We build handling robots, rent them out and repair them in our own workshop.
For one of their joints we need a housed gear reducer that bolts between servo motor and arm, 3,000 a year.

1. Ratio 50:1, with input and output on one axis. The motor gives 2.4 N m continuously.
2. Output torque: 76 N m rated, 216 N m at repeated starts and stops, 382 N m in a rare emergency stop.
3. The joint has no other bearing. The output must carry a tilting moment of 313 N m.
4. Free play at the output: at most 30 seconds of arc.
5. Life: 7,000 hours at rated torque and 2,000 rpm input.
6. At most 155 mm in diameter, 70 mm long and 3.8 kg.
7. The arm has a 113 H7 bore and twelve M6 threads on a 125 mm circle. Its screws go in from the motor side.
8. The motor adapter seats on the input face. It has a 90 H7 recess, a 105 x 1.5 O-ring, and twelve M6 screws on the same 125 mm circle, midway between the arm's.
9. The motor shaft is 14 mm with a 5 mm key (16.3 mm across bore and keyway). It may stand 0.2 mm off the axis. The motor's bearings take axial thrust, and its brake holds the arm.
10. The driven link has a 26 mm spigot with its own O-ring, and eight M10 screws on a 55 mm circle.
11. It works indoors, at 0 to 40 °C, in any position, and keeps its grease in. Cables run outside the joint.
12. We must be able to replace worn gearing without opening the output bearing.
13. The maker is a precision gear shop. Its hobs cut plain involute teeth, and its grinders make round surfaces only.

---

## What the torques and 30 seconds ask for

At 50:1, 76 N m needs 1.52 N m at the input. With an estimated efficiency of 75% that is 2.0 N m, and the motor gives 2.4. The same working gives 5.8 N m at peak torque and 10.2 N m in an emergency stop, which sizes the input coupling.

Thirty seconds of arc at a tooth radius of 42 mm is 0.006 mm. Ordinary tooth clearance is larger, so the gearing must have its play taken out. The tilting moment needs a stiff bearing in very little length.

| Gearing | At these limits | Verdict |
|---|---|---|
| Two planetary stages | Fits the 113 bore, but the last stage's two meshes share about 0.007 mm of play at a 47 mm radius | Needs matched gears throughout |
| Cycloidal disc | Compact and strong, but its lobes must be ground | The grinders make round surfaces only |
| Strain wave gear | One mesh; the lift of an oval cam sets its play | Chosen; the price is a part that bends all its life |

With 100 teeth on the flexible gear and 102 in the fixed ring, each input turn sets the output back two teeth: 100/2 = 50.

## A cup, because the driven link bolts on at 55 mm

A flexible gear with an outward flange would bolt outside its 80 mm wall, while the driven link bolts on at 55. A plain flexible ring needs a second toothed ring, and so a second source of play. A cup has its boss in the middle, close to the link's bolts.

The cam lifts the cup by 0.8 mm at two opposite places in the balls' plane, and its mouth by 1.0 mm. Teeth mesh 1.2 mm deep in that plane. On the short axis the tips pass 0.4 mm clear (83.8/2 − 84.6/2 + 0.8).

Every input turn bends the cup twice: 7,000 h × 60 × 2,000 × 2 = 1.7 thousand million cycles. All bending must stay under the endurance limit, so the cup is thin:

- The rim under the teeth is 0.7 mm. The cam's tightest arc bends its middle from 40.35 to 38.4 mm radius: 206,000 × 0.35 × (1/38.4 − 1/40.35) = about 90 MPa before the tooth roots raise it.
- The diaphragm thins from 0.6 mm at the boss to 0.35 mm at 64 mm diameter. There, 382 N m gives 382,000/(2π × 32² × 0.35) = 170 MPa of shear, while the hardened steel yields at about 0.58 × 900 = 520.

The base stays round, so the wall cones and the teeth lift more at the mouth than at their inner end. They are thinned progressively toward the mouth to bear along their length.

## Taking out the play

The cam cannot be ground, so its oval is milled, gauged and sorted by lift in steps of 0.002 mm, each worth 9 seconds at the output. Each cup and ring gear gets the first class that removes its play. The flexible bearing counts too: its play varies by 0.02 mm across, so the lift by 0.01 mm, or 5 × 9 = 45 seconds. Its fit in the cup's H7 bore adds to this.

## A motor shaft that stands off the axis

A cam fixed on the shaft would carry a 0.2 mm error into a wave of only 0.8 mm, and overload one lobe. The keyed hub therefore drives the cam through a bronze slider with crossed lugs, and may float 0.3 mm.

The coupling has play of its own. Lugs of 7.97 in slots of 8, both ±0.011, have at most 0.052 mm. Over two joints at 22 mm radius: 2 × 0.052/22/50 = 0.0000945 radians, or 20 seconds. In an emergency stop each lug carries 10.2/0.038 = 270 N, about 15 MPa.

## 313 N m in one row of rollers

Two ball rows 12 mm apart would each carry 313/0.012 = 26 kN. Forty crossed rollers of 5 mm on an 80 mm circle work across the whole diameter. The worst one carries 313/(0.707 × 0.04 × 10) = 1.1 kN over 4 mm, a contact pressure near 2.0 GPa against a static limit of about 4.

The inner raceway is ground into the output flange. The outer ring is split, so that rollers and spacers can be loaded. A lip pressed by 0.02 mm centres its halves.

## Bolts and pilots in the load path

With a nut factor of 0.2 and friction of 0.15, on faces joined free of grease:

- Twelve M5 case bolts at 9 N m pull 9 kN each: 12 × 9 × 0.15 × 50 = 810 N m.
- Eight M8 cup bolts at 37 N m pull 23 kN each: 8 × 23 × 0.15 × 20 = 550 N m.

Both exceed 382 N m. The dowels only set the angle. Three ground pilots (109, 86 and 26 mm) keep the cup true to the ring gear.

The ring gear's face lies 0.2 mm under the housing's, so the motor adapter seats on the housing alone.

## How 3,000 a year are made

| Piece | Material | Process and what it asks |
|---|---|---|
| Housing | ductile iron | sand cast, turned all over; three seats ground in one holding |
| Circular spline | ductile iron, pearlitic | sand cast, turned, ground, broached straight through |
| Flexspline | 42CrMo4 | forged thick, drilled while stiff, hobbed, hardened, ground thin |
| Output flange | 100Cr6 | forged, turned; raceway and seal track induction hardened, ground |
| Outer ring halves | 100Cr6 | forged, turned, hardened through, ground; no threads, round inside corners |
| Cam | C45 | turned, slots milled, oval skimmed |
| Hub | C45 | turned, milled, keyway broached |
| Clamp ring | C45 | turned from tube |
| Slider | phosphor bronze | turned from tube, lugs milled |
| Front plate | DC01 | laser cut |
| Thrust washer | spring steel | laser cut from hardened strip |
| Roller spacers | PA6 | moulded, parted through the web |
| Ball cage | PA6-GF30 | moulded with draft, gated on its back |

Bought: the flexible bearing (65 x 80 x 12, 30 balls, 0.12 to 0.14 mm radial play), graded rollers, a 78 x 88 x 5 lip seal, three O-rings, dowels, circlip and screws. The flexible bearing, seal and circlip are special sizes. There are no cables or hoses.

## Assembly and workshop repair

Rollers and spacers go into the open outer ring around the flange, and the sealed half closes it. The cup is bolted to the flange. The housing passes over the cup's 84.6 mm teeth with its 86 mm bore, and four M4 screws hold it to the bearing.

The wave generator goes in next, and the ring gear last. The order matters: a round cup stands 0.4 mm into the ring's tooth tips all round. The case bolts are tightened crosswise while the input turns.

For repair, the unit comes off the arm. With the case bolts out, ring gear, wave generator and cup leave from the input side, while the M4 screws keep the bearing shut. A new cup, ring gear or flexible bearing needs a newly matched cam.

## Check against the brief

1. Ratio and axis: met, 50:1 coaxial. Motor torque: 2.0 of 2.4 N m, efficiency to be tested, also with the grease at 0 °C.
2. Torque: missed at the tooth roots, the smallest margin: at 216 N m they are estimated at 95 to 98% of their endurance. Bolts and cup wall hold 382 N m. The roots' margin is too little, since the brake sits on the motor's side and a broken cup drops the arm. Before release the roots must be strengthened to the margin usual for gears whose break can hurt someone. Rim, root fillet and tooth thickness have to be worked out together for this, since a thicker rim is also bent harder by the cam, and the new roots are to be tested. That the teeth do not jump at 382 N m is also to be tested.
3. Tilting moment: met as a static load, 2.0 GPa at the worst roller. The bearing's life under a steady moment is to be tested.
4. Free play: missed with the present matching of cams, at up to 65 seconds or more. The coupling takes up to 20 of the 30 seconds, and the flexible bearing's spread alone can add 45. Cams must therefore be matched with the bearing's play and the cup's bore measured too, and the result gauged in the built unit; what wear adds over its life is to be tested. Play at the motor's key would add to it, so the key must fit tightly.
5. Life: to be tested. The flexible bearing is estimated at 8,900 h, but at only 6,000 h if the cam presses 0.02 mm more than drawn. Ball life falls with the cube of the load, so that is 1.14 times the load; 0.01 mm more gives 1.07 times, and 8,900/1.07³ = about 7,260 h. The cam may therefore be at most 0.05 mm larger than the race's bore, against 0.04 as drawn. This is gauged in every unit; a cup and ring gear that ask for more must be paired anew. The ring's flanks start with high pressure at one end and must wear in.
6. Size and mass: met, 138 of 155 mm, 62 of 70 mm and an estimated 3.2 to 3.4 of 3.8 kg; the first unit is to be weighed.
7. Arm: met, 113 mm pilot and twelve 6.6 mm holes on 125. The motor adapter must leave room for the screw heads.
8. Adapter: met, 90 mm pilot, O-ring groove and twelve M6 threads.
9. Motor shaft: met for the fit, with a 14 H7 bore and a 5 mm keyway, 16.3 mm across, and for the 0.2 mm offset, with 0.3 mm of float. The hub has no axial lock of its own, so the shaft must hold it both ways, for example with a shoulder and an end screw. The thrust on the motor is to be measured.
10. Driven link: met, 26 mm bore 10 deep and eight M10 threads.
11. Grease: to be tested. The unit relies on the O-rings of link and adapter to close its ends, and on a seal at the motor's shaft, since nothing seals the hub. The buyer must be asked whether the motor has one; if not, the adapter needs it. The NBR seals suit 0 to 40 °C.
12. Repair: met, the output bearing stays shut.
13. Maker's limits: met, with involute cup teeth and no ground oval.

The model doesn't yet have the changes due before release: it still has the tooth roots without the strengthening in point 2, and still matches the cam to cup and ring gear alone, against point 4.

design.py (build123d, millimetres) builds the pieces and their assembly, and ends with product, the parts list, where each made piece names the folder of its shop programs. Its other words: bodies: what moves as one, the first standing still; joins: how the copies of a body hold; joints: a tree, each at 0 in the pose drawn; flexible: thin and springy; couples: gears, screws, belts and cables; order: each copy with the way it comes from, and how far; show: about six seconds of the product at work; stands: false if it is held, hung or bolted down; mounted: what a wall, door or bench holds; hosted: borne by the machine named in part_of; bends: pressed aside as the other moves; part_of: the larger machine; yearly: how many are made in a year; spec: the ratings, loads, sizes and flows of such a product; tolerances: datums, sizes and fits that matter, by piece.

FILE: design.py
"""Strain wave gear unit, size 32, 50:1, with a cup flexspline, a crossed roller output bearing and a floating input hub."""

import math

from build123d import *


# Stations along the axis, from the output face. Each piece has its own z = 0 at its station.
AT_OUTER_RING = 5.5
AT_ROLLERS = 16.5  # roller plane and split of the outer ring
AT_HOUSING = 22.5  # the cup's boss stands here too
AT_SPLINE = 40  # the hub begins here too
AT_FLANGE = 45
AT_FACE = 57  # input face of the mounting flange
LENGTH = 62
EDGE = 0.5  # chamfer of outer edges and lead-ins
BREAK = 0.3  # chamfer of small edges
SLIP = 0.01  # ground pilots are this much under their bores; in their bands the three in series hold the cup within 0.05 of the ring gear's axis
PILOT_BAND = [-0.013, SLIP]  # of the two large spigots: h6 of their bores' size

# Mounting flange and housing
FLANGE_D, FLANGE_ROUND = 138, 1
FLANGE_PCD = 125
FLANGE_HOLES = 12  # of each kind
MOUNT_HOLE = 6.6  # ISO 273 clearance for the M6 bolts into the arm
ADAPTER_THREAD, ADAPTER_THREAD_L = 6, 10  # M6 for the motor adapter, tapped from the input face
ADAPTER_ANGLE = 15
HOUSING_PILOT_D = 113  # h7, centres the unit in the arm
HOUSING_PILOT_L, HOUSING_PILOT_LEAD = 8, 1
BODY_D = 112
HOUSING_BORE = 86
CASE_PCD = 100
CASE_BOLTS = 12
CASE_ANGLE = 15
CASE_BOLT_D, CASE_BOLT_L, CASE_HOLE = 5, 45, 5.5
CASE_THREAD_L, CASE_DRILL_L = 12, 14

# Circular spline
SPLINE_D = 109
GROOVE_D = 105  # the step down to here and the housing's bore form the groove for the adapter's 105 x 1.5 O-ring
GROOVE_DEPTH = 1.15
FACE_RELIEF = 0.2  # the ring gear's face lies this far under the housing's, so that the motor adapter seats on the housing alone
PILOT_D, PILOT_ROUND = 90, 0.5  # h7, centres the motor adapter
PILOT_BORE = 88
PILOT_L = 3

# Teeth. The cam lifts the cup's teeth into the ring's at both ends of its long axis; at the short axis the tips pass clear. Each
# turn of the cam sets the cup back by two teeth. The cup's base stays round, so its wall cones: the teeth rise 0.6 at their inner
# end and 1.0 at the mouth. They taper toward the mouth, without a step, by as much as makes up for this, and so bear over their whole face.
MODULE = 0.8
CUP_TEETH = 100
RING_TEETH = CUP_TEETH + 2
RATIO = CUP_TEETH / (RING_TEETH - CUP_TEETH)
PRESSURE_ANGLE = 20
WAVE = MODULE  # cam, races and balls stand this much out on the long axis, and as much in on the short one
TOOTH_H, ROOT_FILLET = 2 * MODULE, 0.3
MESH_DEPTH = 1.2  # on the long axis, in the balls' plane
TIP_GAP = 0.15
INNER_TIP_RELIEF, MOUTH_TIP_RELIEF = 0.35, 0.2
THINNING = (0.037, 0.2, 0.409)  # of a cup tooth, at its inner end, its middle and the mouth; the wide gaps let the rim bend
SPACE_W = (1.525, 0.826, 0.21)  # of a ring space, at the top, middle and root of its flank, which is conjugate to the cup's teeth
ENTRY_H, ENTRY_W = 0.1, 1.8  # the ring's tips are eased over this height, to a space of this width

# Flexspline
CUP_BORE = 80  # H7, takes the outer race
CUP_L = 36
CUP_WALL = 0.4
CUP_RIM = 0.7  # under the teeth
CUP_CORNER = 2  # inner radius between wall and diaphragm
CUP_LEAD = (0.35, 1.3)  # depth and length of the mouth's lead-in
DIAPHRAGM_ROOT, DIAPHRAGM_T = 0.6, 0.35  # thick at the boss and thin from the waist out, which spreads the bending
WAIST_D, WAIST_BLEND = 64, 30
TOOTH_L = 15
TOOTH_LEAD = 1.8  # the teeth's ends are chamfered over this length
RIM_BLEND, RUN_OUT = 2, 0.05  # the rim blends into the wall, and ends just under the roots
BOSS_D, BOSS_T, BOSS_FILLET = 52, 3.2, 1.5
CUP_PCD, CUP_BOLTS, CUP_ANGLE = 40, 8, 22.5
CUP_BOLT_D, CUP_BOLT_L, CUP_HOLE = 8, 16, 9
CUP_THREAD_L, CUP_DRILL_L = 12, 14
CLAMP_D, CLAMP_BORE, CLAMP_T, CLAMP_ROUND = 54, 26.2, 3, 1
CUP_ROOT_D = CUP_BORE + 2 * CUP_RIM
CUP_TIP_D = CUP_ROOT_D + 2 * TOOTH_H
RING_TIP_D = CUP_TIP_D + 2 * (WAVE - MESH_DEPTH)
RING_ROOT_D = CUP_TIP_D + 2 * (WAVE + TIP_GAP)
BROACH_D = RING_TIP_D - 2 * TIP_GAP  # the bore before the teeth are cut
SHIFT = (CUP_ROOT_D / MODULE - CUP_TEETH) / 2 + 1.25

# Output flange and its crossed roller bearing
OUTPUT_D = 78  # the seal's track
TRACK_L = 11
LAND_D = 79.5  # beside the raceway, which so carries 4 mm of each roller
OUTPUT_PCD, OUTPUT_HOLES, OUTPUT_THREAD = 55, 8, 10
OUTPUT_THREAD_L, OUTPUT_DRILL_L = 15, 17.5
CENTRING_D, CENTRING_L = 26, 10  # H7, centres the driven link
THROUGH_D = 14  # the driven link's spigot and O-ring shut it against the grease
SPIGOT_D, SPIGOT_L = 26, 6  # centres cup and clamp ring
SEAL_NOSE_D, SEAL_LEAD_ANGLE = 73.5, 25  # DIN 3760 lead-in, which starts well inside the free lip
ROLLER_PCD, ROLLERS, ROLLER_D, ROLLER_L = 80, 40, 5, 4.9
PRELOAD = 0.003  # the raceways stand this much closer than the rollers are thick; rollers come graded in steps of 0.001 to keep it
RELIEF_W, RELIEF_DEPTH = 0.8, 0.3  # grinding relief at the bottom of the vee
RING_BORE = 80.5
RING_LIP_D, RING_LIP_L, RING_LIP_GAP = 108, 3.5, 0.2  # centres the halves of the outer ring on each other
RING_LIP_PRESS = 0.02  # the halves close in the same place each time, and stay closed until they are screwed down
LIP_BAND = [-0.005, 0.005]  # of lip and shoulder, which so are 0.01 to 0.03 tight
RING_FILLET = 0.5  # the halves are hardened through, so their inside corners are round and they have no threads
RING_SPIGOT_L, RING_FLARE = 4, 1.5  # centres the bearing in the housing; its bore flares to clear the cup
RING_SCREWS, RING_SCREW_D, RING_SCREW_L, RING_HOLE = 4, 4, 25, 4.5  # close the bearing and hold it to the housing
RING_THREAD_L, RING_DRILL_L = 10, 12
SEAL_OD, SEAL_W, SEAL_DEPTH, SEAT_LEAD = 88, 5, 5.3, (0.3, 0.9)
SPACER_W, SPACER_T, SPACER_CORNER, SPACER_HOLE = 4.3, 2.9, 0.6, 1.5  # narrow enough to lean and seat both rollers
SPACER_WEB, SADDLE_R = 1.2, 2.6  # pushed together, rollers and spacers leave 2.3 of their circle free for the polyamide to swell
VEE = (ROLLER_D - PRELOAD) / math.sqrt(2)  # from the rollers' circle to the bottom of each vee
SEAL_LEAD = (OUTPUT_D - SEAL_NOSE_D) / 2 / math.tan(math.radians(SEAL_LEAD_ANGLE))

# O-rings (bore, cord) with their grooves (width, depth), and dowels
SPLIT_ORING, SPLIT_GROOVE = (90, 1), (1.5, 0.8)
HOUSING_ORING, HOUSING_GROOVE = (88, 1.5), (2, 1.15)  # one on the bearing's side and one on the ring gear's
DOWEL_D, DOWEL_L, DOWEL_OUT, DOWEL_DEPTH = 4, 10, 3, 8.5
DOWEL_TIGHT = 3.98  # reamed P7 in the piece that keeps it
DOWEL_FREE = 4.2  # in the piece that slides on: its pilot centres it, the dowels clock it, and the bolts' grip carries the torque
CUP_DOWEL_PCD = 36
RING_DOWEL_ANGLE, SPLINE_DOWEL_ANGLE = 30, 60

# Wave generator
BALLS, BALL_D, BALL_PCD = 30, 7 / 32 * IN, 72.5
RACE_W = 12
BEARING_PLAY = (0.12, 0.14)  # across the free bearing, held by graded balls; what the cam's press leaves of it lets the outer race cone with the cup without jamming the balls
RACE_PLAY = BEARING_PLAY[0] / 4  # drawn at each raceway
RACE_LEAD = (0.9, 1.6)  # depth and length of the outer race's lead-in; with the cup's it spans the wave and 0.45 more
CAM_D = 65  # mean size of the oval
CAM_PRESS = 0.04  # the cam is this much larger than the inner race's bore; the oval, the lip and the plate lock the race too
CAM_PRESS_MAX = 0.05  # gauged in every unit; keeps the flexible bearing's estimated life over 7,000 h
CAM_LEAD, CAM_LEAD_ANGLE = 1.3, 30  # the nose is 1 under the round bore of the free race, and spreads it
CAM_CLASS = 0.002  # cams are sorted by their lift in these steps, each worth 9 seconds of backlash; cup and ring get the first that takes out their play
INNER_RACE_D = 67.5
OUTER_RACE_BORE = 77.4
CAM_LIP_D, CAM_LIP_T = 72, 1.5
CAM_POCKET_D, CAM_WEB = 52, 6
CAGE_W, CAGE_BACK, CAGE_TIP, CAGE_DRAFT = 2.6, 5.5, 1, 1  # back and tips from the balls' plane
CAGE_POCKET = 6.4  # on the oval a ball runs 0.4 ahead of the round cage, and as much behind
PLATE_D = 67.5
PLATE_T, PLATE_BORE = 1.5, 27
PLATE_PCD, PLATE_SCREWS, PLATE_ANGLE = 45, 3, 270
PLATE_SCREW_D, PLATE_SCREW_L, PLATE_HOLE = 2.5, 6, 2.9

# Input hub and its Oldham coupling
HUB_D, HUB_ROUND = 26, 0.6
SHAFT_D = 14  # H7, for the motor shaft
KEY_W, KEY_ACROSS = 5, 16.3  # DIN 6885 keyway
FLOAT = 0.3  # the hub is free to stand this far off the cam's axis
COLLAR_D, COLLAR_T = 44, 4
SLIDER_BORE, SLIDER_T = 32, 4
SLOT_W, SLOT_CORNER, SLOT_END = 8, 2, 24
LUG_H, LUG_PLAY = 3.5, 0.03  # the play comes to 11 seconds of backlash at the output, and to 20 at the ends of the flanks' bands
FLANK_BAND = 0.011  # plus or minus, on the width of each lug and slot
WASHER_T, WASHER_BORE = 0.3, 26.4
END_PLAY = 0.2  # under the circlip, so that the coupling slides whatever the plate's thickness
CLIP_D = 29.7
CLIP_T, CLIP_GROOVE_D, CLIP_GROOVE_W = 1.2, 24.9, 1.3  # thickness and groove of DIN 471 for a 26 shaft
CLIP_EAR_R, CLIP_EARS_W, CLIP_GAP, CLIP_HOLE = 17.2, 5.9, 1.3, 1

# Stations that follow from the sizes
AT_RACES = AT_FACE - RACE_W
AT_BALLS = AT_FACE - RACE_W / 2
AT_CAM = AT_RACES - CAM_LIP_T
AT_SLIDER = AT_FACE - CAM_WEB - SLIDER_T
AT_WASHER = AT_FACE + PLATE_T
AT_CLIP = AT_WASHER + WASHER_T + END_PLAY
AT_CLAMP = AT_HOUSING + BOSS_T
AT_MOUTH = AT_HOUSING + CUP_L
HOUSING_L = AT_FACE - AT_HOUSING
SHELF = AT_SPLINE - AT_HOUSING
SPLINE_W = AT_FACE - AT_SPLINE
SPLINE_FACE = SPLINE_W - FACE_RELIEF
REAR_RING_T = AT_ROLLERS - AT_OUTER_RING
FRONT_RING_T = AT_HOUSING - AT_ROLLERS
CAM_L = AT_FACE - AT_CAM
HUB_L = LENGTH - AT_SPLINE
LUG_PCD = (SLIDER_BORE + COLLAR_D) / 2
DRILL_POINT = 140
UP = (Align.CENTER, Align.CENTER, Align.MIN)
DOWN = (Align.CENTER, Align.CENTER, Align.MAX)
PITCH = {2.5: 0.45, 4: 0.7, 5: 0.8, 6: 1, 8: 1.25, 10: 1.5}  # ISO metric coarse


def polar(radius, angle):
    return radius * math.cos(math.radians(angle)), radius * math.sin(math.radians(angle))


def circle_of(pcd, count, start=0):
    return [polar(pcd / 2, start + 360 * k / count) for k in range(count)]


MOUNT_AT = circle_of(FLANGE_PCD, FLANGE_HOLES)
ADAPTER_AT = circle_of(FLANGE_PCD, FLANGE_HOLES, ADAPTER_ANGLE)
CASE_AT = circle_of(CASE_PCD, CASE_BOLTS, CASE_ANGLE)
RING_SCREW_AT = circle_of(CASE_PCD, RING_SCREWS)
RING_DOWEL_AT = circle_of(CASE_PCD, 1, RING_DOWEL_ANGLE)
SPLINE_DOWEL_AT = circle_of(CASE_PCD, 2, SPLINE_DOWEL_ANGLE)
CUP_AT = circle_of(CUP_PCD, CUP_BOLTS, CUP_ANGLE)
CUP_DOWEL_AT = circle_of(CUP_DOWEL_PCD, 2)
OUTPUT_AT = circle_of(OUTPUT_PCD, OUTPUT_HOLES)
PLATE_AT = circle_of(PLATE_PCD, PLATE_SCREWS, PLATE_ANGLE)


def outline(corners):
    """The points of a half section, from corners (radius, z) or (radius, z, chamfer)."""
    points = []
    for before, (r, z, *cut), after in zip(corners[-1:] + corners, corners, corners[1:] + corners[:1]):
        for other in (before, after) if cut else ():
            step = cut[0] / math.dist((r, z), other[:2])
            points.append((r + (other[0] - r) * step, z + (other[1] - z) * step))
        if not cut:
            points.append((r, z))
    return points


def half_section(corners, rounds=()):
    """rounds: (corner, radius) for the corners that are rounded."""
    with BuildSketch(Plane.XZ) as section:
        with BuildLine():
            Polyline(*outline(corners), close=True)
        make_face()
        for corner, radius in rounds:
            fillet(section.vertices().sort_by_distance(corner)[0], radius)
    return section.sketch


def blind_hole(d, depth, thread=0, thread_depth=0):
    """What a drill, and a tap after it, take out below z = 0."""
    point = d / 2 / math.tan(math.radians(DRILL_POINT / 2))
    mouth = [(thread / 2, 0), (thread / 2, -thread_depth), (d / 2, -thread_depth)] if thread else [(d / 2 + BREAK, 0), (d / 2, -BREAK)]
    with BuildPart(mode=Mode.PRIVATE) as hole:
        revolve(half_section([(0, 0), *mouth, (d / 2, -depth), (0, -depth - point)]), Axis.Z)
    return hole.part


def tapped_hole(thread, thread_depth, depth):
    return blind_hole(thread - PITCH[thread], depth, thread, thread_depth)


def face_groove(bore, width, z):
    with BuildSketch(Plane.XY.offset(z)) as groove:
        Circle(bore / 2 + width)
        Circle(bore / 2, mode=Mode.SUBTRACT)
    return groove.sketch


def oval_points(d):
    """Where the four arcs of an oval as long as a circle of d meet and where they crown, anticlockwise. Its long axis is y."""
    offset = WAVE / (1 - math.sqrt(0.5))  # of the arcs' centres from the axis
    x, y = (d * math.sqrt(0.5) - offset) / 2, (d * math.sqrt(0.5) + offset) / 2
    return [(x, y), (0, d / 2 + WAVE), (-x, y), (WAVE - d / 2, 0), (-x, -y), (0, -d / 2 - WAVE), (x, -y), (d / 2 - WAVE, 0), (x, y)]


def oval(d, z=0):
    points = oval_points(d)
    with BuildSketch(Plane.XY.offset(z)) as face:
        with BuildLine():
            for k in range(0, 8, 2):
                ThreePointArc(*points[k : k + 3])
        make_face()
    return face.sketch


def half_tooth(d, thinning):
    """Half the angle, in degrees, of a cup tooth at the diameter d."""
    angle = math.radians(PRESSURE_ANGLE)
    here = math.acos(MODULE * CUP_TEETH * math.cos(angle) / d)
    return math.degrees((math.pi / 2 + 2 * SHIFT * math.tan(angle) - thinning / MODULE) / CUP_TEETH + math.tan(angle) - angle - math.tan(here) + here)


def ring_flanks():
    """Each flank of the circular spline, anticlockwise, as its tip and the three points of its arc. A space lies on the cam's long axis."""
    top = RING_TIP_D + 2 * ENTRY_H
    flank = list(zip((RING_TIP_D, top, (top + RING_ROOT_D) / 2, RING_ROOT_D), (ENTRY_W, *SPACE_W)))
    return [[polar(d / 2, 90 + 360 * k / RING_TEETH + way * math.degrees(width / d)) for d, width in flank] for k in range(RING_TEETH) for way in (-1, 1)]


HOUSING_SECTION = [
    (HOUSING_BORE / 2, 0, EDGE), (BODY_D / 2, 0, BREAK),
    (BODY_D / 2, AT_FLANGE - AT_HOUSING - HOUSING_PILOT_L - HOUSING_PILOT_LEAD), (HOUSING_PILOT_D / 2, AT_FLANGE - AT_HOUSING - HOUSING_PILOT_L), (HOUSING_PILOT_D / 2, AT_FLANGE - AT_HOUSING),
    (FLANGE_D / 2, AT_FLANGE - AT_HOUSING, EDGE), (FLANGE_D / 2, HOUSING_L),
    (SPLINE_D / 2, HOUSING_L, BREAK), (SPLINE_D / 2, SHELF), (HOUSING_BORE / 2, SHELF, BREAK),
]


def make_housing():
    with BuildPart() as housing:
        revolve(half_section(HOUSING_SECTION, [((FLANGE_D / 2, HOUSING_L), FLANGE_ROUND)]), Axis.Z)
        for face, way in ((0, 1), (SHELF, -1)):
            extrude(face_groove(HOUSING_ORING[0], HOUSING_GROOVE[0], face), way * HOUSING_GROOVE[1], mode=Mode.SUBTRACT)
        with Locations(*MOUNT_AT):
            Hole(MOUNT_HOLE / 2)
        with Locations(Plane.XY.offset(HOUSING_L)), Locations(*ADAPTER_AT):
            add(tapped_hole(ADAPTER_THREAD, ADAPTER_THREAD_L, HOUSING_L), mode=Mode.SUBTRACT)
        with Locations(*CASE_AT):
            Hole(CASE_HOLE / 2)
        with Locations(Plane.XY.offset(SHELF)), Locations(*SPLINE_DOWEL_AT):
            add(blind_hole(DOWEL_TIGHT, DOWEL_DEPTH), mode=Mode.SUBTRACT)
        with Locations(*RING_DOWEL_AT):
            add(blind_hole(DOWEL_TIGHT, DOWEL_DEPTH), rotation=(180, 0, 0), mode=Mode.SUBTRACT)
        with Locations(*RING_SCREW_AT):
            add(tapped_hole(RING_SCREW_D, RING_THREAD_L, RING_DRILL_L), rotation=(180, 0, 0), mode=Mode.SUBTRACT)
    return housing.part


SPLINE_SECTION = [
    (BROACH_D / 2, TOOTH_LEAD / 2), (RING_ROOT_D / 2 + TIP_GAP, 0), ((SPLINE_D - SLIP) / 2, 0, 2 * EDGE),
    ((SPLINE_D - SLIP) / 2, SPLINE_W - GROOVE_DEPTH), (GROOVE_D / 2, SPLINE_W - GROOVE_DEPTH), (GROOVE_D / 2, SPLINE_FACE, BREAK),
    (PILOT_D / 2, SPLINE_FACE), (PILOT_D / 2, SPLINE_W + PILOT_L), (PILOT_BORE / 2, SPLINE_W + PILOT_L),
    (PILOT_BORE / 2, AT_MOUTH - AT_SPLINE), (BROACH_D / 2, AT_MOUTH - AT_SPLINE - TOOTH_LEAD),
]


def make_circular_spline():
    with BuildPart() as spline:
        revolve(half_section(SPLINE_SECTION, [((PILOT_D / 2, SPLINE_W + PILOT_L), PILOT_ROUND)]), Axis.Z)
        flanks = ring_flanks()
        with BuildSketch():
            with BuildLine():
                for before, left, right in zip(flanks[-1:] + flanks[1::2], flanks[::2], flanks[1::2]):
                    Polyline(before[1], before[0], left[0], left[1])
                    ThreePointArc(*left[1:])
                    Line(left[-1], right[-1])
                    ThreePointArc(*right[1:])
            make_face()
        extrude(amount=SPLINE_W + PILOT_L, mode=Mode.SUBTRACT)
        with Locations(*CASE_AT):
            add(tapped_hole(CASE_BOLT_D, CASE_THREAD_L, CASE_DRILL_L), rotation=(180, 0, 0), mode=Mode.SUBTRACT)
        with Locations(*SPLINE_DOWEL_AT):
            add(blind_hole(DOWEL_FREE, DOWEL_DEPTH), rotation=(180, 0, 0), mode=Mode.SUBTRACT)
    return spline.part


CUP_FLOOR = BOSS_T - DIAPHRAGM_T
CUP_OD = CUP_BORE + 2 * CUP_WALL
TOOTH_BAND = CUP_L - TOOTH_L
RIM_R = CUP_ROOT_D / 2 - RUN_OUT
CUP_TIPS = [(CUP_TIP_D / 2 - INNER_TIP_RELIEF, TOOTH_BAND + TOOTH_LEAD), (CUP_TIP_D / 2, AT_BALLS - AT_HOUSING), (CUP_TIP_D / 2 - MOUTH_TIP_RELIEF, CUP_L - TOOTH_LEAD)]
DIAPHRAGM = [((BOSS_D / 2, BOSS_T - DIAPHRAGM_ROOT), BOSS_FILLET), ((WAIST_D / 2, CUP_FLOOR), WAIST_BLEND), ((CUP_OD / 2, CUP_FLOOR), CUP_CORNER + CUP_WALL)]  # its outer side: corners and their radii
CUP_SECTION = [
    (SPIGOT_D / 2, 0, EDGE), (BOSS_D / 2, 0), *[corner for corner, _ in DIAPHRAGM], (CUP_OD / 2, TOOTH_BAND - RIM_BLEND),
    (RIM_R, TOOTH_BAND), *CUP_TIPS, (RIM_R, CUP_L),
    (CUP_BORE / 2 + CUP_LEAD[0], CUP_L), (CUP_BORE / 2, CUP_L - CUP_LEAD[1]), (CUP_BORE / 2, BOSS_T), (SPIGOT_D / 2, BOSS_T),
]


def tooth_gap(z, thinning):
    """The section of a gap between two cup teeth at the height z."""
    flank = [(d / 2, 180 / CUP_TEETH - half_tooth(d, thinning)) for d in (CUP_ROOT_D, CUP_ROOT_D + TOOTH_H, CUP_TIP_D + TIP_GAP)]
    sides = [[polar(r, way * half) for r, half in flank] for way in (-1, 1)]
    with BuildSketch(Plane.XY.offset(z)) as gap:
        with BuildLine():
            for side in sides:
                ThreePointArc(*side)
            for end in (0, -1):
                Line(sides[0][end], sides[1][end])
        make_face()
        fillet(gap.vertices().sort_by(Axis.X)[:2], ROOT_FILLET)
    return gap.sketch


def make_flexspline():
    # In the unit the wave generator holds the cup's mouth oval. It is a spring, drawn as made, free and round, so that it overlaps race and ring
    with BuildPart() as cup:
        revolve(half_section(CUP_SECTION, [*DIAPHRAGM, ((CUP_BORE / 2, BOSS_T), CUP_CORNER)]), Axis.Z)
        with BuildPart(mode=Mode.PRIVATE) as gap:
            loft([tooth_gap(TOOTH_BAND + TOOTH_L * k / 2, thinning) for k, thinning in enumerate(THINNING)], ruled=True)
        with PolarLocations(0, CUP_TEETH, 180 / CUP_TEETH):
            add(gap.part, mode=Mode.SUBTRACT)
        with Locations(*CUP_AT):
            Hole(CUP_HOLE / 2)
        with Locations(*CUP_DOWEL_AT):
            Hole(DOWEL_FREE / 2)
    return cup.part


def make_clamp_ring():
    with BuildPart() as ring:
        revolve(half_section([(CLAMP_BORE / 2, 0, BREAK), (CLAMP_D / 2, 0), (CLAMP_D / 2, CLAMP_T, BREAK), (CLAMP_BORE / 2, CLAMP_T)]), Axis.Z)
        fillet(ring.edges().group_by(Axis.Z)[0].sort_by(SortBy.LENGTH)[-1], CLAMP_ROUND)  # spares the diaphragm
        with Locations(*CUP_AT):
            Hole(CUP_HOLE / 2)
    return ring.part


INNER_VEE = ROLLER_PCD / 2 - VEE
INNER_FLANK_L = LAND_D / 2 - INNER_VEE
OUTPUT_SECTION = [
    (CENTRING_D / 2, 0, EDGE), (SEAL_NOSE_D / 2, 0), (OUTPUT_D / 2, SEAL_LEAD),
    (OUTPUT_D / 2, TRACK_L), (LAND_D / 2, TRACK_L + (LAND_D - OUTPUT_D) / 2),
    (LAND_D / 2, AT_ROLLERS - INNER_FLANK_L), (INNER_VEE + RELIEF_W / 2, AT_ROLLERS - RELIEF_W / 2), (INNER_VEE - RELIEF_DEPTH, AT_ROLLERS - RELIEF_W / 2),
    (INNER_VEE - RELIEF_DEPTH, AT_ROLLERS + RELIEF_W / 2), (INNER_VEE + RELIEF_W / 2, AT_ROLLERS + RELIEF_W / 2), (LAND_D / 2, AT_ROLLERS + INNER_FLANK_L),
    (LAND_D / 2, AT_HOUSING, EDGE), ((SPIGOT_D - SLIP) / 2, AT_HOUSING), ((SPIGOT_D - SLIP) / 2, AT_HOUSING + SPIGOT_L, EDGE),
    (THROUGH_D / 2, AT_HOUSING + SPIGOT_L), (THROUGH_D / 2, CENTRING_L), (CENTRING_D / 2, CENTRING_L),
]


def make_output_flange():
    with BuildPart() as flange:
        revolve(half_section(OUTPUT_SECTION), Axis.Z)
        with Locations(*OUTPUT_AT):
            add(tapped_hole(OUTPUT_THREAD, OUTPUT_THREAD_L, OUTPUT_DRILL_L), rotation=(180, 0, 0), mode=Mode.SUBTRACT)
        with Locations(Plane.XY.offset(AT_HOUSING)):
            with Locations(*CUP_AT):
                add(tapped_hole(CUP_BOLT_D, CUP_THREAD_L, CUP_DRILL_L), mode=Mode.SUBTRACT)
            with Locations(*CUP_DOWEL_AT):
                add(blind_hole(DOWEL_TIGHT, DOWEL_DEPTH), mode=Mode.SUBTRACT)
    return flange.part


OUTER_VEE = ROLLER_PCD / 2 + VEE
FLANK_L = OUTER_VEE - RING_BORE / 2
RING_STEP = REAR_RING_T - RING_LIP_L - RING_LIP_GAP
REAR_RING_SECTION = [
    (SEAL_OD / 2, SEAT_LEAD[1]), (SEAL_OD / 2 + SEAT_LEAD[0], 0), (BODY_D / 2, 0, EDGE), (BODY_D / 2, RING_STEP, BREAK),
    ((RING_LIP_D + RING_LIP_PRESS) / 2, RING_STEP), ((RING_LIP_D + RING_LIP_PRESS) / 2, REAR_RING_T, EDGE),
    (OUTER_VEE, REAR_RING_T), (RING_BORE / 2, REAR_RING_T - FLANK_L), (RING_BORE / 2, SEAL_DEPTH), (SEAL_OD / 2, SEAL_DEPTH),
]


def make_rear_ring():
    """The half of the bearing's outer ring on the output side, with the seal's seat."""
    with BuildPart() as ring:
        revolve(half_section(REAR_RING_SECTION, [((RING_LIP_D / 2, RING_STEP), RING_FILLET), ((SEAL_OD / 2, SEAL_DEPTH), RING_FILLET)]), Axis.Z)
        extrude(face_groove(SPLIT_ORING[0], SPLIT_GROOVE[0], REAR_RING_T), -SPLIT_GROOVE[1], mode=Mode.SUBTRACT)
        with Locations(*CASE_AT):
            Hole(CASE_HOLE / 2)
        with Locations(*RING_SCREW_AT):
            Hole(RING_HOLE / 2)
    return ring.part


FRONT_RING_SECTION = [
    (OUTER_VEE, 0), (RING_LIP_D / 2, 0), (RING_LIP_D / 2, -RING_LIP_L, BREAK), (BODY_D / 2, -RING_LIP_L, BREAK), (BODY_D / 2, FRONT_RING_T, BREAK),
    ((HOUSING_BORE - SLIP) / 2, FRONT_RING_T), ((HOUSING_BORE - SLIP) / 2, FRONT_RING_T + RING_SPIGOT_L, EDGE), (RING_BORE / 2, FRONT_RING_T + RING_SPIGOT_L, RING_FLARE), (RING_BORE / 2, FLANK_L),
]


def make_front_ring():
    """The half of the bearing's outer ring that is piloted in the housing. Its lip reaches over the other half."""
    with BuildPart() as ring:
        revolve(half_section(FRONT_RING_SECTION, [((RING_LIP_D / 2, 0), RING_FILLET), ((HOUSING_BORE / 2, FRONT_RING_T), RING_FILLET)]), Axis.Z)
        with Locations(*CASE_AT):
            Hole(CASE_HOLE / 2)
        with Locations(*RING_SCREW_AT):
            Hole(RING_HOLE / 2)
        with Locations(*RING_DOWEL_AT):
            Hole(DOWEL_FREE / 2)
    return ring.part


def make_roller():
    with BuildPart() as roller:
        Cylinder(ROLLER_D / 2, ROLLER_L)
        chamfer(roller.edges().filter_by(GeomType.CIRCLE), BREAK)
    return roller.part


def roller_place(k):
    """Rollers lean 45 degrees outward and inward in turn."""
    return Rot(0, 0, 360 * k / ROLLERS) * Pos(ROLLER_PCD / 2, 0, 0) * Rot(0, -45 if k % 2 else 45, 0)


def spacer_place(k):
    """Seated on the rollers k and k + 1, where their crossed axes come closest: a little inside their circle, and leaning by half a pitch."""
    half, way = 180 / ROLLERS, 1 if k % 2 else -1
    return Rot(0, 0, (2 * k + 1) * half) * Pos(ROLLER_PCD / 2 * math.cos(math.radians(half)) ** 3, 0, 0) * Rot(-90 - way * half, 0, 0) * Rot(0, 0, 45 * way)


def make_roller_spacer():
    """Square like the raceway, which keeps its two crossed saddles in line with the rollers."""
    with BuildPart() as spacer:
        with BuildSketch():
            RectangleRounded(SPACER_W, SPACER_W, SPACER_CORNER)
        extrude(amount=SPACER_T / 2, both=True)
        for way, rotation in ((1, (90, 0, 0)), (-1, (0, 90, 0))):
            with Locations((0, 0, way * (SPACER_WEB / 2 + SADDLE_R))):
                Cylinder(SADDLE_R, 2 * SPACER_W, rotation=rotation, mode=Mode.SUBTRACT)
        Hole(SPACER_HOLE / 2)  # holds grease
    return spacer.part


def make_cam():
    with BuildPart() as cam:
        extrude(oval(CAM_D + CAM_PRESS, CAM_LIP_T), RACE_W)
        nose = cam.faces().sort_by(Axis.Z)[-1]
        chamfer(nose.edges(), CAM_LEAD, CAM_LEAD / math.tan(math.radians(CAM_LEAD_ANGLE)), reference=nose)
        revolve(half_section([(0, 0), (CAM_LIP_D / 2, 0, BREAK), (CAM_LIP_D / 2, CAM_LIP_T), (0, CAM_LIP_T)]), Axis.Z)  # the lip stops the inner race and the cage
        pocket, bore, floor = CAM_POCKET_D / 2, HUB_D / 2 + FLOAT, CAM_L - CAM_WEB
        revolve(half_section([(0, 0), (pocket + EDGE, 0), (pocket, EDGE), (pocket, floor), (bore, floor, EDGE), (bore, CAM_L), (0, CAM_L)]), Axis.Z, mode=Mode.SUBTRACT)
        with BuildSketch():
            RectangleRounded(2 * SLOT_END, SLOT_W, SLOT_CORNER)
        extrude(amount=CAM_L, mode=Mode.SUBTRACT)
        with Locations(*PLATE_AT):
            Hole(PLATE_SCREW_D / 2)
    return cam.part


def race(bore, d, lead):
    """A thin ring of the flexible bearing, as it stands on the cam. lead: depth and length of the chamfer that goes into the cup first."""
    with BuildPart() as ring:
        extrude(oval(d), RACE_W)
        chamfer(ring.edges().group_by(Axis.Z)[-1], BREAK)
        back = ring.faces().sort_by(Axis.Z)[0]
        chamfer(back.edges(), *lead, reference=back)
        extrude(oval(bore), RACE_W, mode=Mode.SUBTRACT)
        with BuildSketch(Plane.XZ):
            with Locations((BALL_PCD / 2 - WAVE, RACE_W / 2)):
                Circle(BALL_D / 2 + RACE_PLAY)
        sweep(path=oval(BALL_PCD, RACE_W / 2).wire(), mode=Mode.SUBTRACT)
    return ring.part


def make_inner_race():
    return race(CAM_D, INNER_RACE_D, (BREAK, BREAK))


def make_outer_race():
    return race(OUTER_RACE_BORE, CUP_BORE, RACE_LEAD)


def make_ball():
    with BuildPart() as ball:
        Sphere(BALL_D / 2)
    return ball.part


def ball_place(k):
    """The cage spaces the balls evenly in angle; the oval sets their radius."""
    angle = 90 + 360 * k / BALLS
    ray = Axis((0, 0, 0), (*polar(1, angle), 0))
    reach = max(Vector(p).dot(ray.direction) for edge in oval(BALL_PCD).edges() for p in edge.find_intersection_points(ray))
    return Pos(*polar(reach, angle))


def make_ball_cage():
    height = CAGE_BACK + CAGE_TIP
    taper = height * math.tan(math.radians(CAGE_DRAFT))
    inner, outer = (BALL_PCD - CAGE_W) / 2, (BALL_PCD + CAGE_W) / 2
    with BuildPart() as cage:
        revolve(half_section([(inner, 0), (outer, 0), (outer - taper, height), (inner + taper, height)]), Axis.Z)
        with BuildPart(mode=Mode.PRIVATE) as pocket:  # open inward and outward, so that the balls can follow the oval
            with BuildSketch(Plane.YZ):
                with Locations((0, CAGE_BACK + CAGE_POCKET / 2)):
                    SlotCenterToCenter(CAGE_POCKET, CAGE_POCKET, rotation=90)
            extrude(amount=CAGE_W, both=True)
        with PolarLocations(BALL_PCD / 2, BALLS, 90):
            add(pocket.part, mode=Mode.SUBTRACT)
    return cage.part


def make_front_plate():
    with BuildPart() as plate:
        Cylinder(PLATE_D / 2, PLATE_T, align=UP)
        Hole(PLATE_BORE / 2)
        with Locations(*PLATE_AT):
            Hole(PLATE_HOLE / 2)
    return plate.part


KEY_REACH = KEY_ACROSS - SHAFT_D / 2
COLLAR_AT = AT_SLIDER - COLLAR_T - AT_SPLINE
CLIP_GROOVE_AT = AT_CLIP - AT_SPLINE
HUB_SECTION = [
    (SHAFT_D / 2, 0, EDGE), (HUB_D / 2, 0, EDGE), (HUB_D / 2, COLLAR_AT), (COLLAR_D / 2, COLLAR_AT, BREAK), (COLLAR_D / 2, COLLAR_AT + COLLAR_T, BREAK), (HUB_D / 2, COLLAR_AT + COLLAR_T),
    (HUB_D / 2, CLIP_GROOVE_AT), (CLIP_GROOVE_D / 2, CLIP_GROOVE_AT), (CLIP_GROOVE_D / 2, CLIP_GROOVE_AT + CLIP_GROOVE_W), (HUB_D / 2, CLIP_GROOVE_AT + CLIP_GROOVE_W),
    (HUB_D / 2, HUB_L), (SHAFT_D / 2, HUB_L, EDGE),
]


def make_hub():
    with BuildPart() as hub:
        revolve(half_section(HUB_SECTION, [((HUB_D / 2, HUB_L), HUB_ROUND)]), Axis.Z)
        with BuildSketch():
            Rectangle(KEY_REACH, KEY_W, align=(Align.MIN, Align.CENTER))
            with PolarLocations(HUB_D / 2 + FLOAT, 2):  # slots for the slider
                RectangleRounded(COLLAR_D / 2, SLOT_W, SLOT_CORNER, align=(Align.MIN, Align.CENTER))
        extrude(amount=HUB_L, mode=Mode.SUBTRACT)
        with BuildSketch(Plane.XY.offset(HUB_L - BREAK)):
            Rectangle(KEY_REACH, KEY_W, align=(Align.MIN, Align.CENTER))
        extrude(amount=BREAK, taper=-45, mode=Mode.SUBTRACT)
    return hub.part


def make_slider():
    """The Oldham ring: lugs along y for the hub, lugs along x for the cam."""
    with BuildPart() as slider:
        Cylinder(COLLAR_D / 2, SLIDER_T, align=UP)
        Box(SLOT_W - LUG_PLAY, COLLAR_D, LUG_H, align=DOWN)
        with Locations((0, 0, SLIDER_T)):
            Box(COLLAR_D, SLOT_W - LUG_PLAY, LUG_H, align=UP)
        levels = slider.edges().group_by(Axis.Z)
        chamfer(levels[0].filter_by(Axis.Y) + levels[-1].filter_by(Axis.X), EDGE)
        low, high = -LUG_H, SLIDER_T + LUG_H
        revolve(half_section([(SLIDER_BORE / 2, low, BREAK), (COLLAR_D / 2, low, BREAK), (COLLAR_D / 2, high, BREAK), (SLIDER_BORE / 2, high, BREAK)]), Axis.Z, mode=Mode.INTERSECT)
    return slider.part


def make_thrust_washer():
    with BuildPart() as washer:
        Cylinder(CLIP_D / 2, WASHER_T, align=UP)
        Hole(WASHER_BORE / 2)
    return washer.part


def make_circlip():
    with BuildPart() as clip:
        with BuildSketch() as flat:
            Rectangle(CLIP_EARS_W, CLIP_EAR_R, align=(Align.CENTER, Align.MIN))
            fillet(flat.vertices().group_by(Axis.Y)[-1], 1.5 * CLIP_HOLE)
            Circle(CLIP_D / 2)
            Circle(CLIP_GROOVE_D / 2, mode=Mode.SUBTRACT)
            Rectangle(CLIP_GAP, CLIP_D, align=(Align.CENTER, Align.MIN), mode=Mode.SUBTRACT)
            with Locations((0, CLIP_EAR_R - 1.3 * CLIP_HOLE)), GridLocations((CLIP_EARS_W + CLIP_GAP) / 2, 0, 2, 1):
                Circle(CLIP_HOLE / 2, mode=Mode.SUBTRACT)
        extrude(amount=CLIP_T)
    return clip.part


def make_lip_seal():
    """As fitted, squeezed to its seat and track. Its closed side lies on z = 0; the sprung lip faces the grease."""
    r, h = OUTPUT_D / 2, (SEAL_OD - OUTPUT_D) / 2
    shape = [(0.93, 0), (1, 0.1), (1, 0.9), (0.93, 1), (0.76, 1), (0.72, 0.95), (0.72, 0.28), (0.3, 0.28), (0.25, 0.42), (0.3, 0.56), (0.4, 0.6), (0.4, 0.88), (0.3, 0.95), (0.23, 0.95), (0, 0.72), (0.2, 0.28), (0.22, 0)]
    with BuildPart() as seal:
        revolve(half_section([(r + a * h, b * SEAL_W) for a, b in shape]), Axis.Z)
    return seal.part


def make_o_ring(bore, cord):
    with BuildPart() as ring:
        Torus((bore + cord) / 2, cord / 2)
    return ring.part


def make_dowel():
    with BuildPart() as pin:
        Cylinder(DOWEL_D / 2, DOWEL_L, align=UP)
        chamfer(pin.edges().filter_by(GeomType.CIRCLE), DOWEL_D / 10)
    return pin.part


def make_cap_screw(d, length):
    """ISO 4762."""
    head, key = {4: (7, 3), 5: (8.5, 4), 8: (13, 6)}[d]
    with BuildPart() as screw:
        revolve(half_section([(0, -length), (d / 2, -length, 0.6), (d / 2, 0), (head / 2, 0), (head / 2, d, d / 10), (0, d)]), Axis.Z)
        with BuildSketch(Plane.XY.offset(d)):
            RegularPolygon(key / 2, 6, major_radius=False)
        extrude(amount=-0.55 * d, mode=Mode.SUBTRACT)
    return screw.part


def make_plate_screw():
    """ISO 7045, with a cross recess."""
    head, height, recess, wing = 5, 2.1, 3.4, 0.7
    with BuildPart() as screw:
        Cylinder(head / 2, height, align=UP)
        fillet(screw.edges().sort_by(Axis.Z)[-1], height / 2)
        revolve(half_section([(0, -PLATE_SCREW_L), (PLATE_SCREW_D / 2, -PLATE_SCREW_L, BREAK), (PLATE_SCREW_D / 2, 0), (0, 0)]), Axis.Z)
        for plane in (Plane.XZ, Plane.YZ):
            with BuildSketch(plane):
                Polygon((-wing / 2, height / 4), (wing / 2, height / 4), (recess / 2, height), (-recess / 2, height), align=None)
            extrude(amount=wing / 2, both=True, mode=Mode.SUBTRACT)
        with BuildSketch(Plane.XY.offset(height)):
            RegularPolygon(recess / 3, 4)
        extrude(amount=-height / 2, taper=20, mode=Mode.SUBTRACT)
    return screw.part


UNIT = Location((0, 0, FLANGE_D / 2), (90, 0, 0))  # the input side faces -y, with the keyway up
FLIP = Rot(180, 0, 0)


def at(station, spot=(0, 0)):
    return UNIT * Pos(*spot, station)

if __name__ == "__main__":
    roller, spacer, ball, dowel = make_roller(), make_roller_spacer(), make_ball(), make_dowel()
    case_bolt, cup_bolt = make_cap_screw(CASE_BOLT_D, CASE_BOLT_L), make_cap_screw(CUP_BOLT_D, CUP_BOLT_L)
    ring_screw, plate_screw = make_cap_screw(RING_SCREW_D, RING_SCREW_L), make_plate_screw()
    assembly = Compound(children=[
        at(AT_HOUSING) * make_housing(),  # Housing-1
        at(AT_SPLINE) * make_circular_spline(),  # Circular spline-1
        at(AT_OUTER_RING) * make_rear_ring(),  # Rear outer ring-1
        at(AT_ROLLERS) * make_front_ring(),  # Front outer ring-1
        at(AT_OUTER_RING) * make_lip_seal(),  # Lip seal-1
        at(AT_ROLLERS - SPLIT_GROOVE[1] / 2) * make_o_ring(*SPLIT_ORING),  # Split O-ring-1
        at(AT_HOUSING + HOUSING_GROOVE[1] / 2) * make_o_ring(*HOUSING_ORING),  # Bearing O-ring-1
        at(AT_SPLINE - HOUSING_GROOVE[1] / 2) * make_o_ring(*HOUSING_ORING),  # Spline O-ring-1
        *[at(AT_OUTER_RING, spot) * FLIP * case_bolt for spot in CASE_AT],  # Case bolt
        *[at(AT_OUTER_RING, spot) * FLIP * ring_screw for spot in RING_SCREW_AT],  # Ring screw
        *[at(AT_SPLINE + DOWEL_OUT, spot) * FLIP * dowel for spot in SPLINE_DOWEL_AT],  # Dowel
        *[at(AT_HOUSING - DOWEL_OUT, spot) * dowel for spot in RING_DOWEL_AT],  # Dowel
        *[at(AT_HOUSING + DOWEL_OUT, spot) * FLIP * dowel for spot in CUP_DOWEL_AT],  # Dowel
        *[at(AT_ROLLERS) * roller_place(k) * roller for k in range(ROLLERS)],  # Roller
        *[at(AT_ROLLERS) * spacer_place(k) * spacer for k in range(ROLLERS)],  # Roller spacer
        at(0) * make_output_flange(),  # Output flange-1
        at(AT_HOUSING) * make_flexspline(),  # Flexspline-1
        at(AT_CLAMP) * make_clamp_ring(),  # Clamp ring-1
        *[at(AT_CLAMP + CLAMP_T, spot) * cup_bolt for spot in CUP_AT],  # Cup bolt
        at(AT_CAM) * make_cam(),  # Cam-1
        at(AT_RACES) * make_inner_race(),  # Inner race-1
        at(AT_RACES) * make_outer_race(),  # Outer race-1
        *[at(AT_BALLS) * ball_place(k) * ball for k in range(BALLS)],  # Ball
        at(AT_BALLS - CAGE_BACK) * make_ball_cage(),  # Ball cage-1
        at(AT_FACE) * make_front_plate(),  # Front plate-1
        *[at(AT_WASHER, spot) * Rot(0, 0, 120 * k) * plate_screw for k, spot in enumerate(PLATE_AT)],  # Plate screw
        at(AT_SPLINE) * Rot(0, 0, 90) * make_hub(),  # Hub-1
        at(AT_SLIDER) * make_slider(),  # Slider-1
        at(AT_WASHER) * make_thrust_washer(),  # Thrust washer-1
        at(AT_CLIP) * make_circlip(),  # Circlip-1
    ])


def copies(name, last, first=1):
    return [f"{name}-{k}" for k in range(first, last + 1)]


def point(station, spot=(0, 0)):
    return list(at(station, spot).position)


def lead_in(k):
    """A roller drops into the open half of the raceway along this slope."""
    x, y = polar(1, 360 * k / ROLLERS)
    return [x, 1, y]


def roller_and_spacers(k):
    """Every other roller goes in first. A spacer drops into the empty place on each side, and is pushed along the raceway onto it."""
    steps = [{"put": [f"Roller-{k + 1}"], "from": lead_in(k), "travel": 12}]
    for spacer, way in ((k + 1, 1), (k or ROLLERS, -1)):
        x, y = polar(SPACER_T / 2, 360 * (k + 0.6 * way) / ROLLERS + 90 * way)
        steps.append({"put": [f"Roller spacer-{spacer}"], "path": [[x, 0, y], [8 * v for v in lead_in(k + 0.7 * way)]]})
    return steps


def between_holes(d, z):
    return [*polar(d / 2, CASE_ANGLE / 2), z]


def band(d, z, size):
    return {"at": between_holes(d, z), "size": size}


def coupling(face, *pairs):
    """Each pair of lugs or slots as (width, z, angle). One flank is a datum, and the opposite ones are gauged from it."""
    def spot(width, z, angle, way, side):
        return list((Rot(0, 0, angle) * Pos(way * LUG_PCD / 2, side * width / 2, z)).position)

    return {
        "datums": [[*polar(LUG_PCD / 2, 45), face], *[spot(*pair, 1, 1) for pair in pairs]],
        "features": [{"at": spot(*pair, way, -1), "place": FLANK_BAND} for pair in pairs for way in (1, -1)],
    }


INPUT_SIDE, OUTPUT_SIDE = [0, -1, 0], [0, 1, 0]
RATED_TORQUE, PEAK_TORQUE, MOMENTARY_TORQUE, TILTING_MOMENT = 76, 216, 382, 313  # N m at the output
MOTOR_TORQUE = 2.4  # N m, of the 750 W servo motor that the joint brings
LOAD_ARM = 100
GREY = "#585f67 steel"
# The flexible bearing, the slim seal and the narrow circlip come from their makers in the unit's own sizes, not in stock ones.
FLEXIBLE_BEARING = f"flexible ball bearing {CAM_D} x {CUP_BORE} x {RACE_W} for strain wave gears, {BALLS} balls, radial play {BEARING_PLAY[0]} to {BEARING_PLAY[1]}"

product = {
    "name": "Strain wave gear unit, size 32, 50:1",
    "yearly": 3000,
    "part_of": "robot joint with its servo motor",
    "stands": False,
    "mounted": ["Housing-1"],
    "pieces": {
        "Housing": {"folder": "housing", "material": "ductile iron", "finish": GREY},
        "Circular spline": {"folder": "circular_spline", "material": "ductile iron", "finish": GREY},  # pearlitic EN-GJS-800-2 of 270 to 320 HB, for the flanks
        "Flexspline": {"folder": "flexspline", "material": "alloy steel 42CrMo4", "finish": GREY, "flexible": True},
        "Clamp ring": {"folder": "clamp_ring", "material": "steel C45", "finish": GREY},
        "Output flange": {"folder": "output_flange", "material": "bearing steel 100Cr6", "finish": GREY},
        "Rear outer ring": {"folder": "rear_ring", "material": "bearing steel 100Cr6", "finish": GREY},
        "Front outer ring": {"folder": "front_ring", "material": "bearing steel 100Cr6", "finish": GREY},
        "Roller spacer": {"folder": "roller_spacer", "material": "PA6", "finish": "white plastic"},
        "Cam": {"folder": "cam", "material": "steel C45", "finish": GREY},
        "Ball cage": {"folder": "ball_cage", "material": "PA6-GF30", "finish": "#585f67 plastic"},
        "Front plate": {"folder": "front_plate", "material": "steel DC01", "finish": GREY},
        "Hub": {"folder": "hub", "material": "steel C45", "finish": GREY},
        "Slider": {"folder": "slider", "material": "phosphor bronze", "finish": "bronze"},
        "Thrust washer": {"folder": "thrust_washer", "material": "spring steel", "finish": GREY},
        "Inner race": {"bought": FLEXIBLE_BEARING, "material": "bearing steel", "finish": GREY, "grams": 22},
        "Outer race": {"bought": FLEXIBLE_BEARING, "material": "bearing steel", "finish": GREY, "grams": 28},
        "Ball": {"bought": FLEXIBLE_BEARING, "material": "bearing steel", "finish": "#6f767e steel", "grams": 0.7},
        "Roller": {"bought": f"cylindrical roller {ROLLER_D} x {ROLLER_L} for crossed roller bearings, graded", "material": "bearing steel", "finish": "ground steel", "grams": 0.75},
        "Circlip": {"bought": f"narrow shaft circlip {HUB_D} x {CLIP_T}, groove {CLIP_GROOVE_D} x {CLIP_GROOVE_W}", "material": "spring steel", "finish": GREY, "grams": 2},
        "Lip seal": {"bought": f"slim rotary shaft seal {OUTPUT_D} x {SEAL_OD} x {SEAL_W}, nbr", "material": "rubber NBR", "finish": "black rubber", "grams": 12},
        "Split O-ring": {"bought": "ORING {}x{}".format(*SPLIT_ORING), "material": "rubber NBR"},
        "Bearing O-ring": {"bought": "ORING {}x{}".format(*HOUSING_ORING), "material": "rubber NBR"},
        "Spline O-ring": {"bought": "ORING {}x{}".format(*HOUSING_ORING), "material": "rubber NBR"},
        "Dowel": {"bought": f"hardened dowel pin {DOWEL_D} m6 x {DOWEL_L}, steel, ISO 8734", "material": "hardened steel, 60 HRC", "finish": "ground steel", "grams": 0.99},
        # All screws go in with thread-locking adhesive. Teeth, bearings and coupling take 40 g of grease, which is not drawn
        "Case bolt": {"bought": f"ISO4762 M{CASE_BOLT_D}x{CASE_BOLT_L} 12.9", "finish": "blackened steel"},
        "Ring screw": {"bought": f"ISO4762 M{RING_SCREW_D}x{RING_SCREW_L} 12.9", "finish": "blackened steel"},
        "Cup bolt": {"bought": f"ISO4762 M{CUP_BOLT_D}x{CUP_BOLT_L} 12.9", "finish": "blackened steel"},
        "Plate screw": {"bought": f"ISO7045 M{PLATE_SCREW_D}x{PLATE_SCREW_L}", "finish": GREY},
    },
    "tolerances": {
        "Housing": {"features": [band(SPLINE_D, SHELF + SPLINE_W / 2, "H5"), band(HOUSING_BORE, SHELF / 2, "H5")]},
        "Circular spline": {"features": [band(SPLINE_D - SLIP, SPLINE_W / 2, PILOT_BAND)]},
        "Front outer ring": {"features": [band(RING_LIP_D, -RING_LIP_L / 2, LIP_BAND), band(HOUSING_BORE - SLIP, FRONT_RING_T + RING_SPIGOT_L / 2, PILOT_BAND)]},
        "Rear outer ring": {"features": [band(RING_LIP_D + RING_LIP_PRESS, REAR_RING_T - RING_LIP_L / 2, LIP_BAND)]},
        "Output flange": {"features": [band(SPIGOT_D - SLIP, AT_HOUSING + BOSS_T / 2, [0, SLIP])]},
        "Flexspline": {"features": [band(SPIGOT_D, BOSS_T / 2, "H5")]},
        "Hub": coupling(COLLAR_AT + COLLAR_T, (SLOT_W, COLLAR_AT + COLLAR_T / 2, 0)),
        "Cam": coupling(CAM_L, (SLOT_W, CAM_L - CAM_WEB / 2, 0)),
        "Slider": coupling(SLIDER_T, (SLOT_W - LUG_PLAY, SLIDER_T + LUG_H / 2, 0), (SLOT_W - LUG_PLAY, -LUG_H / 2, 90)),
    },
    "bodies": {
        # Rollers and spacers orbit at half the output's speed; here they stand with the case
        "case": ["Housing-1"],
        "output": ["Output flange-1", "Flexspline-1", "Clamp ring-1", *copies("Cup bolt", CUP_BOLTS), "Dowel-4", "Dowel-5"],
        # The outer race turns with the cup, balls and cage orbit at 0.46 of the input's speed, and hub and slider float on the cam;
        # only the oval travels with the cam, but here they all move as one
        "wave generator": ["Hub-1", "Slider-1", "Cam-1", "Inner race-1", "Outer race-1", *copies("Ball", BALLS), "Ball cage-1", "Front plate-1", *copies("Plate screw", PLATE_SCREWS), "Thrust washer-1", "Circlip-1"],
    },
    "joins": [
        ["Lip seal-1", "Rear outer ring-1", "press"],
        ["Rear outer ring-1", "Front outer ring-1", "press"],
        *[[dowel, "Housing-1", "press"] for dowel in copies("Dowel", 3)],
        *[[dowel, "Output flange-1", "press"] for dowel in copies("Dowel", 5, 4)],
        ["Inner race-1", "Cam-1", "press"],
        ["Circlip-1", "Hub-1", "snap"],
    ],
    "joints": [
        # The motor's shaft carries the hub and takes the wave generator's thrust.
        {"name": "input", "type": "hinge", "on": "case", "moves": "wave generator", "at": point(AT_BALLS), "axis": INPUT_SIDE, "hosted": True},
        {"name": "output", "type": "hinge", "on": "case", "moves": "output", "at": point(AT_ROLLERS), "axis": INPUT_SIDE},
    ],
    "couples": [
        # The race has no teeth: it bends the cup, whose teeth mesh with the fixed circular spline
        {"follows": "output", "drive": "input", "ratio": -1 / RATIO, "between": ["Flexspline-1", "Outer race-1"]},
    ],
    "bends": [["Flexspline-1", "Outer race-1"]],
    "order": [
        {"put": ["Front outer ring-1"]},
        {"put": ["Output flange-1"], "from": OUTPUT_SIDE, "travel": 30},  # ring and flange stand on their spigots in one nest
        *[step for k in range(0, ROLLERS, 2) for step in roller_and_spacers(k)],
        *[{"put": [f"Roller-{k + 1}"], "from": lead_in(k), "travel": 12} for k in range(1, ROLLERS, 2)],  # these slide in along their own axes
        {"group": "sealed ring", "steps": [
            {"put": ["Rear outer ring-1"]},
            {"put": ["Lip seal-1"], "from": OUTPUT_SIDE, "travel": 10},
            {"put": ["Split O-ring-1"], "from": INPUT_SIDE, "travel": 10},
        ]},
        {"put": ["@sealed ring"], "from": OUTPUT_SIDE, "travel": 25},
        {"put": copies("Dowel", 5, 4), "from": INPUT_SIDE, "travel": 15},
        {"put": ["Flexspline-1"], "from": INPUT_SIDE, "travel": 15},
        {"put": ["Clamp ring-1"], "from": INPUT_SIDE, "travel": 40},
        {"put": copies("Cup bolt", CUP_BOLTS), "from": INPUT_SIDE, "travel": 50},
        {"group": "pinned housing", "steps": [
            {"put": ["Housing-1"]},
            {"put": copies("Dowel", 2), "from": INPUT_SIDE, "travel": 30},
            {"put": ["Dowel-3"], "from": OUTPUT_SIDE, "travel": 15},
            {"put": ["Spline O-ring-1"], "from": INPUT_SIDE, "travel": 25},
            {"put": ["Bearing O-ring-1"], "from": OUTPUT_SIDE, "travel": 10},  # grease keeps it in its groove
        ]},
        {"put": ["@pinned housing"], "from": INPUT_SIDE, "travel": 45},
        {"put": copies("Ring screw", RING_SCREWS), "from": OUTPUT_SIDE, "travel": 35},
        {"group": "generator", "steps": [  # with a cam of the class that the sizes of cup and ring over pins ask for
            {"put": ["Inner race-1", "Outer race-1", *copies("Ball", BALLS)]},
            {"put": ["Ball cage-1"], "from": OUTPUT_SIDE, "travel": 15},
            {"put": ["Cam-1"], "from": OUTPUT_SIDE, "travel": 20},
            {"put": ["Front plate-1"], "from": INPUT_SIDE, "travel": 10},
            {"put": copies("Plate screw", PLATE_SCREWS), "from": INPUT_SIDE, "travel": 12},
            {"put": ["Slider-1"], "from": OUTPUT_SIDE, "travel": 20},
            {"put": ["Hub-1"], "from": OUTPUT_SIDE, "travel": 25},
            {"put": ["Thrust washer-1"], "from": INPUT_SIDE, "travel": 10},
            {"put": ["Circlip-1"], "from": INPUT_SIDE, "travel": 10},  # opened with pliers
        ]},
        {"put": ["@generator"], "from": INPUT_SIDE, "travel": 30},
        {"put": ["Circular spline-1"], "from": INPUT_SIDE, "travel": 25},  # the cup is oval by now, and its teeth slide into mesh
        {"put": copies("Case bolt", CASE_BOLTS), "from": OUTPUT_SIDE, "travel": 55},  # tightened crosswise while the input turns, so that both zones mesh alike
    ],
    "show": [{"move": {"input": 360}, "seconds": 2, "steady": True}, {"move": {"input": 180 * RATIO}, "seconds": 4}],
    "spec": {
        "size": [FLANGE_D, LENGTH, FLANGE_D],
        "grams": 3200,
        "mates": [["Housing-1", f"PCD {FLANGE_PCD}"], ["Housing-1", f"M{ADAPTER_THREAD}"], ["Output flange-1", f"PCD {OUTPUT_PCD}"], ["Output flange-1", f"M{OUTPUT_THREAD}"]],
        "work": [{"drive": "input", "by": "motor", "out": "output", "travel": 360 / RATIO, "newtons": RATED_TORQUE * 1000, "rated": MOTOR_TORQUE * 1000}],
        "loads": [
            {"joint": "output", "newton_metres": PEAK_TORQUE},
            {"joint": "output", "newton_metres": MOMENTARY_TORQUE},
            {"on": "Output flange-1", "newtons": TILTING_MOMENT * 1000 / LOAD_ARM, "way": [0, 0, -1], "at": point(AT_ROLLERS - LOAD_ARM)},
        ],
    },
}
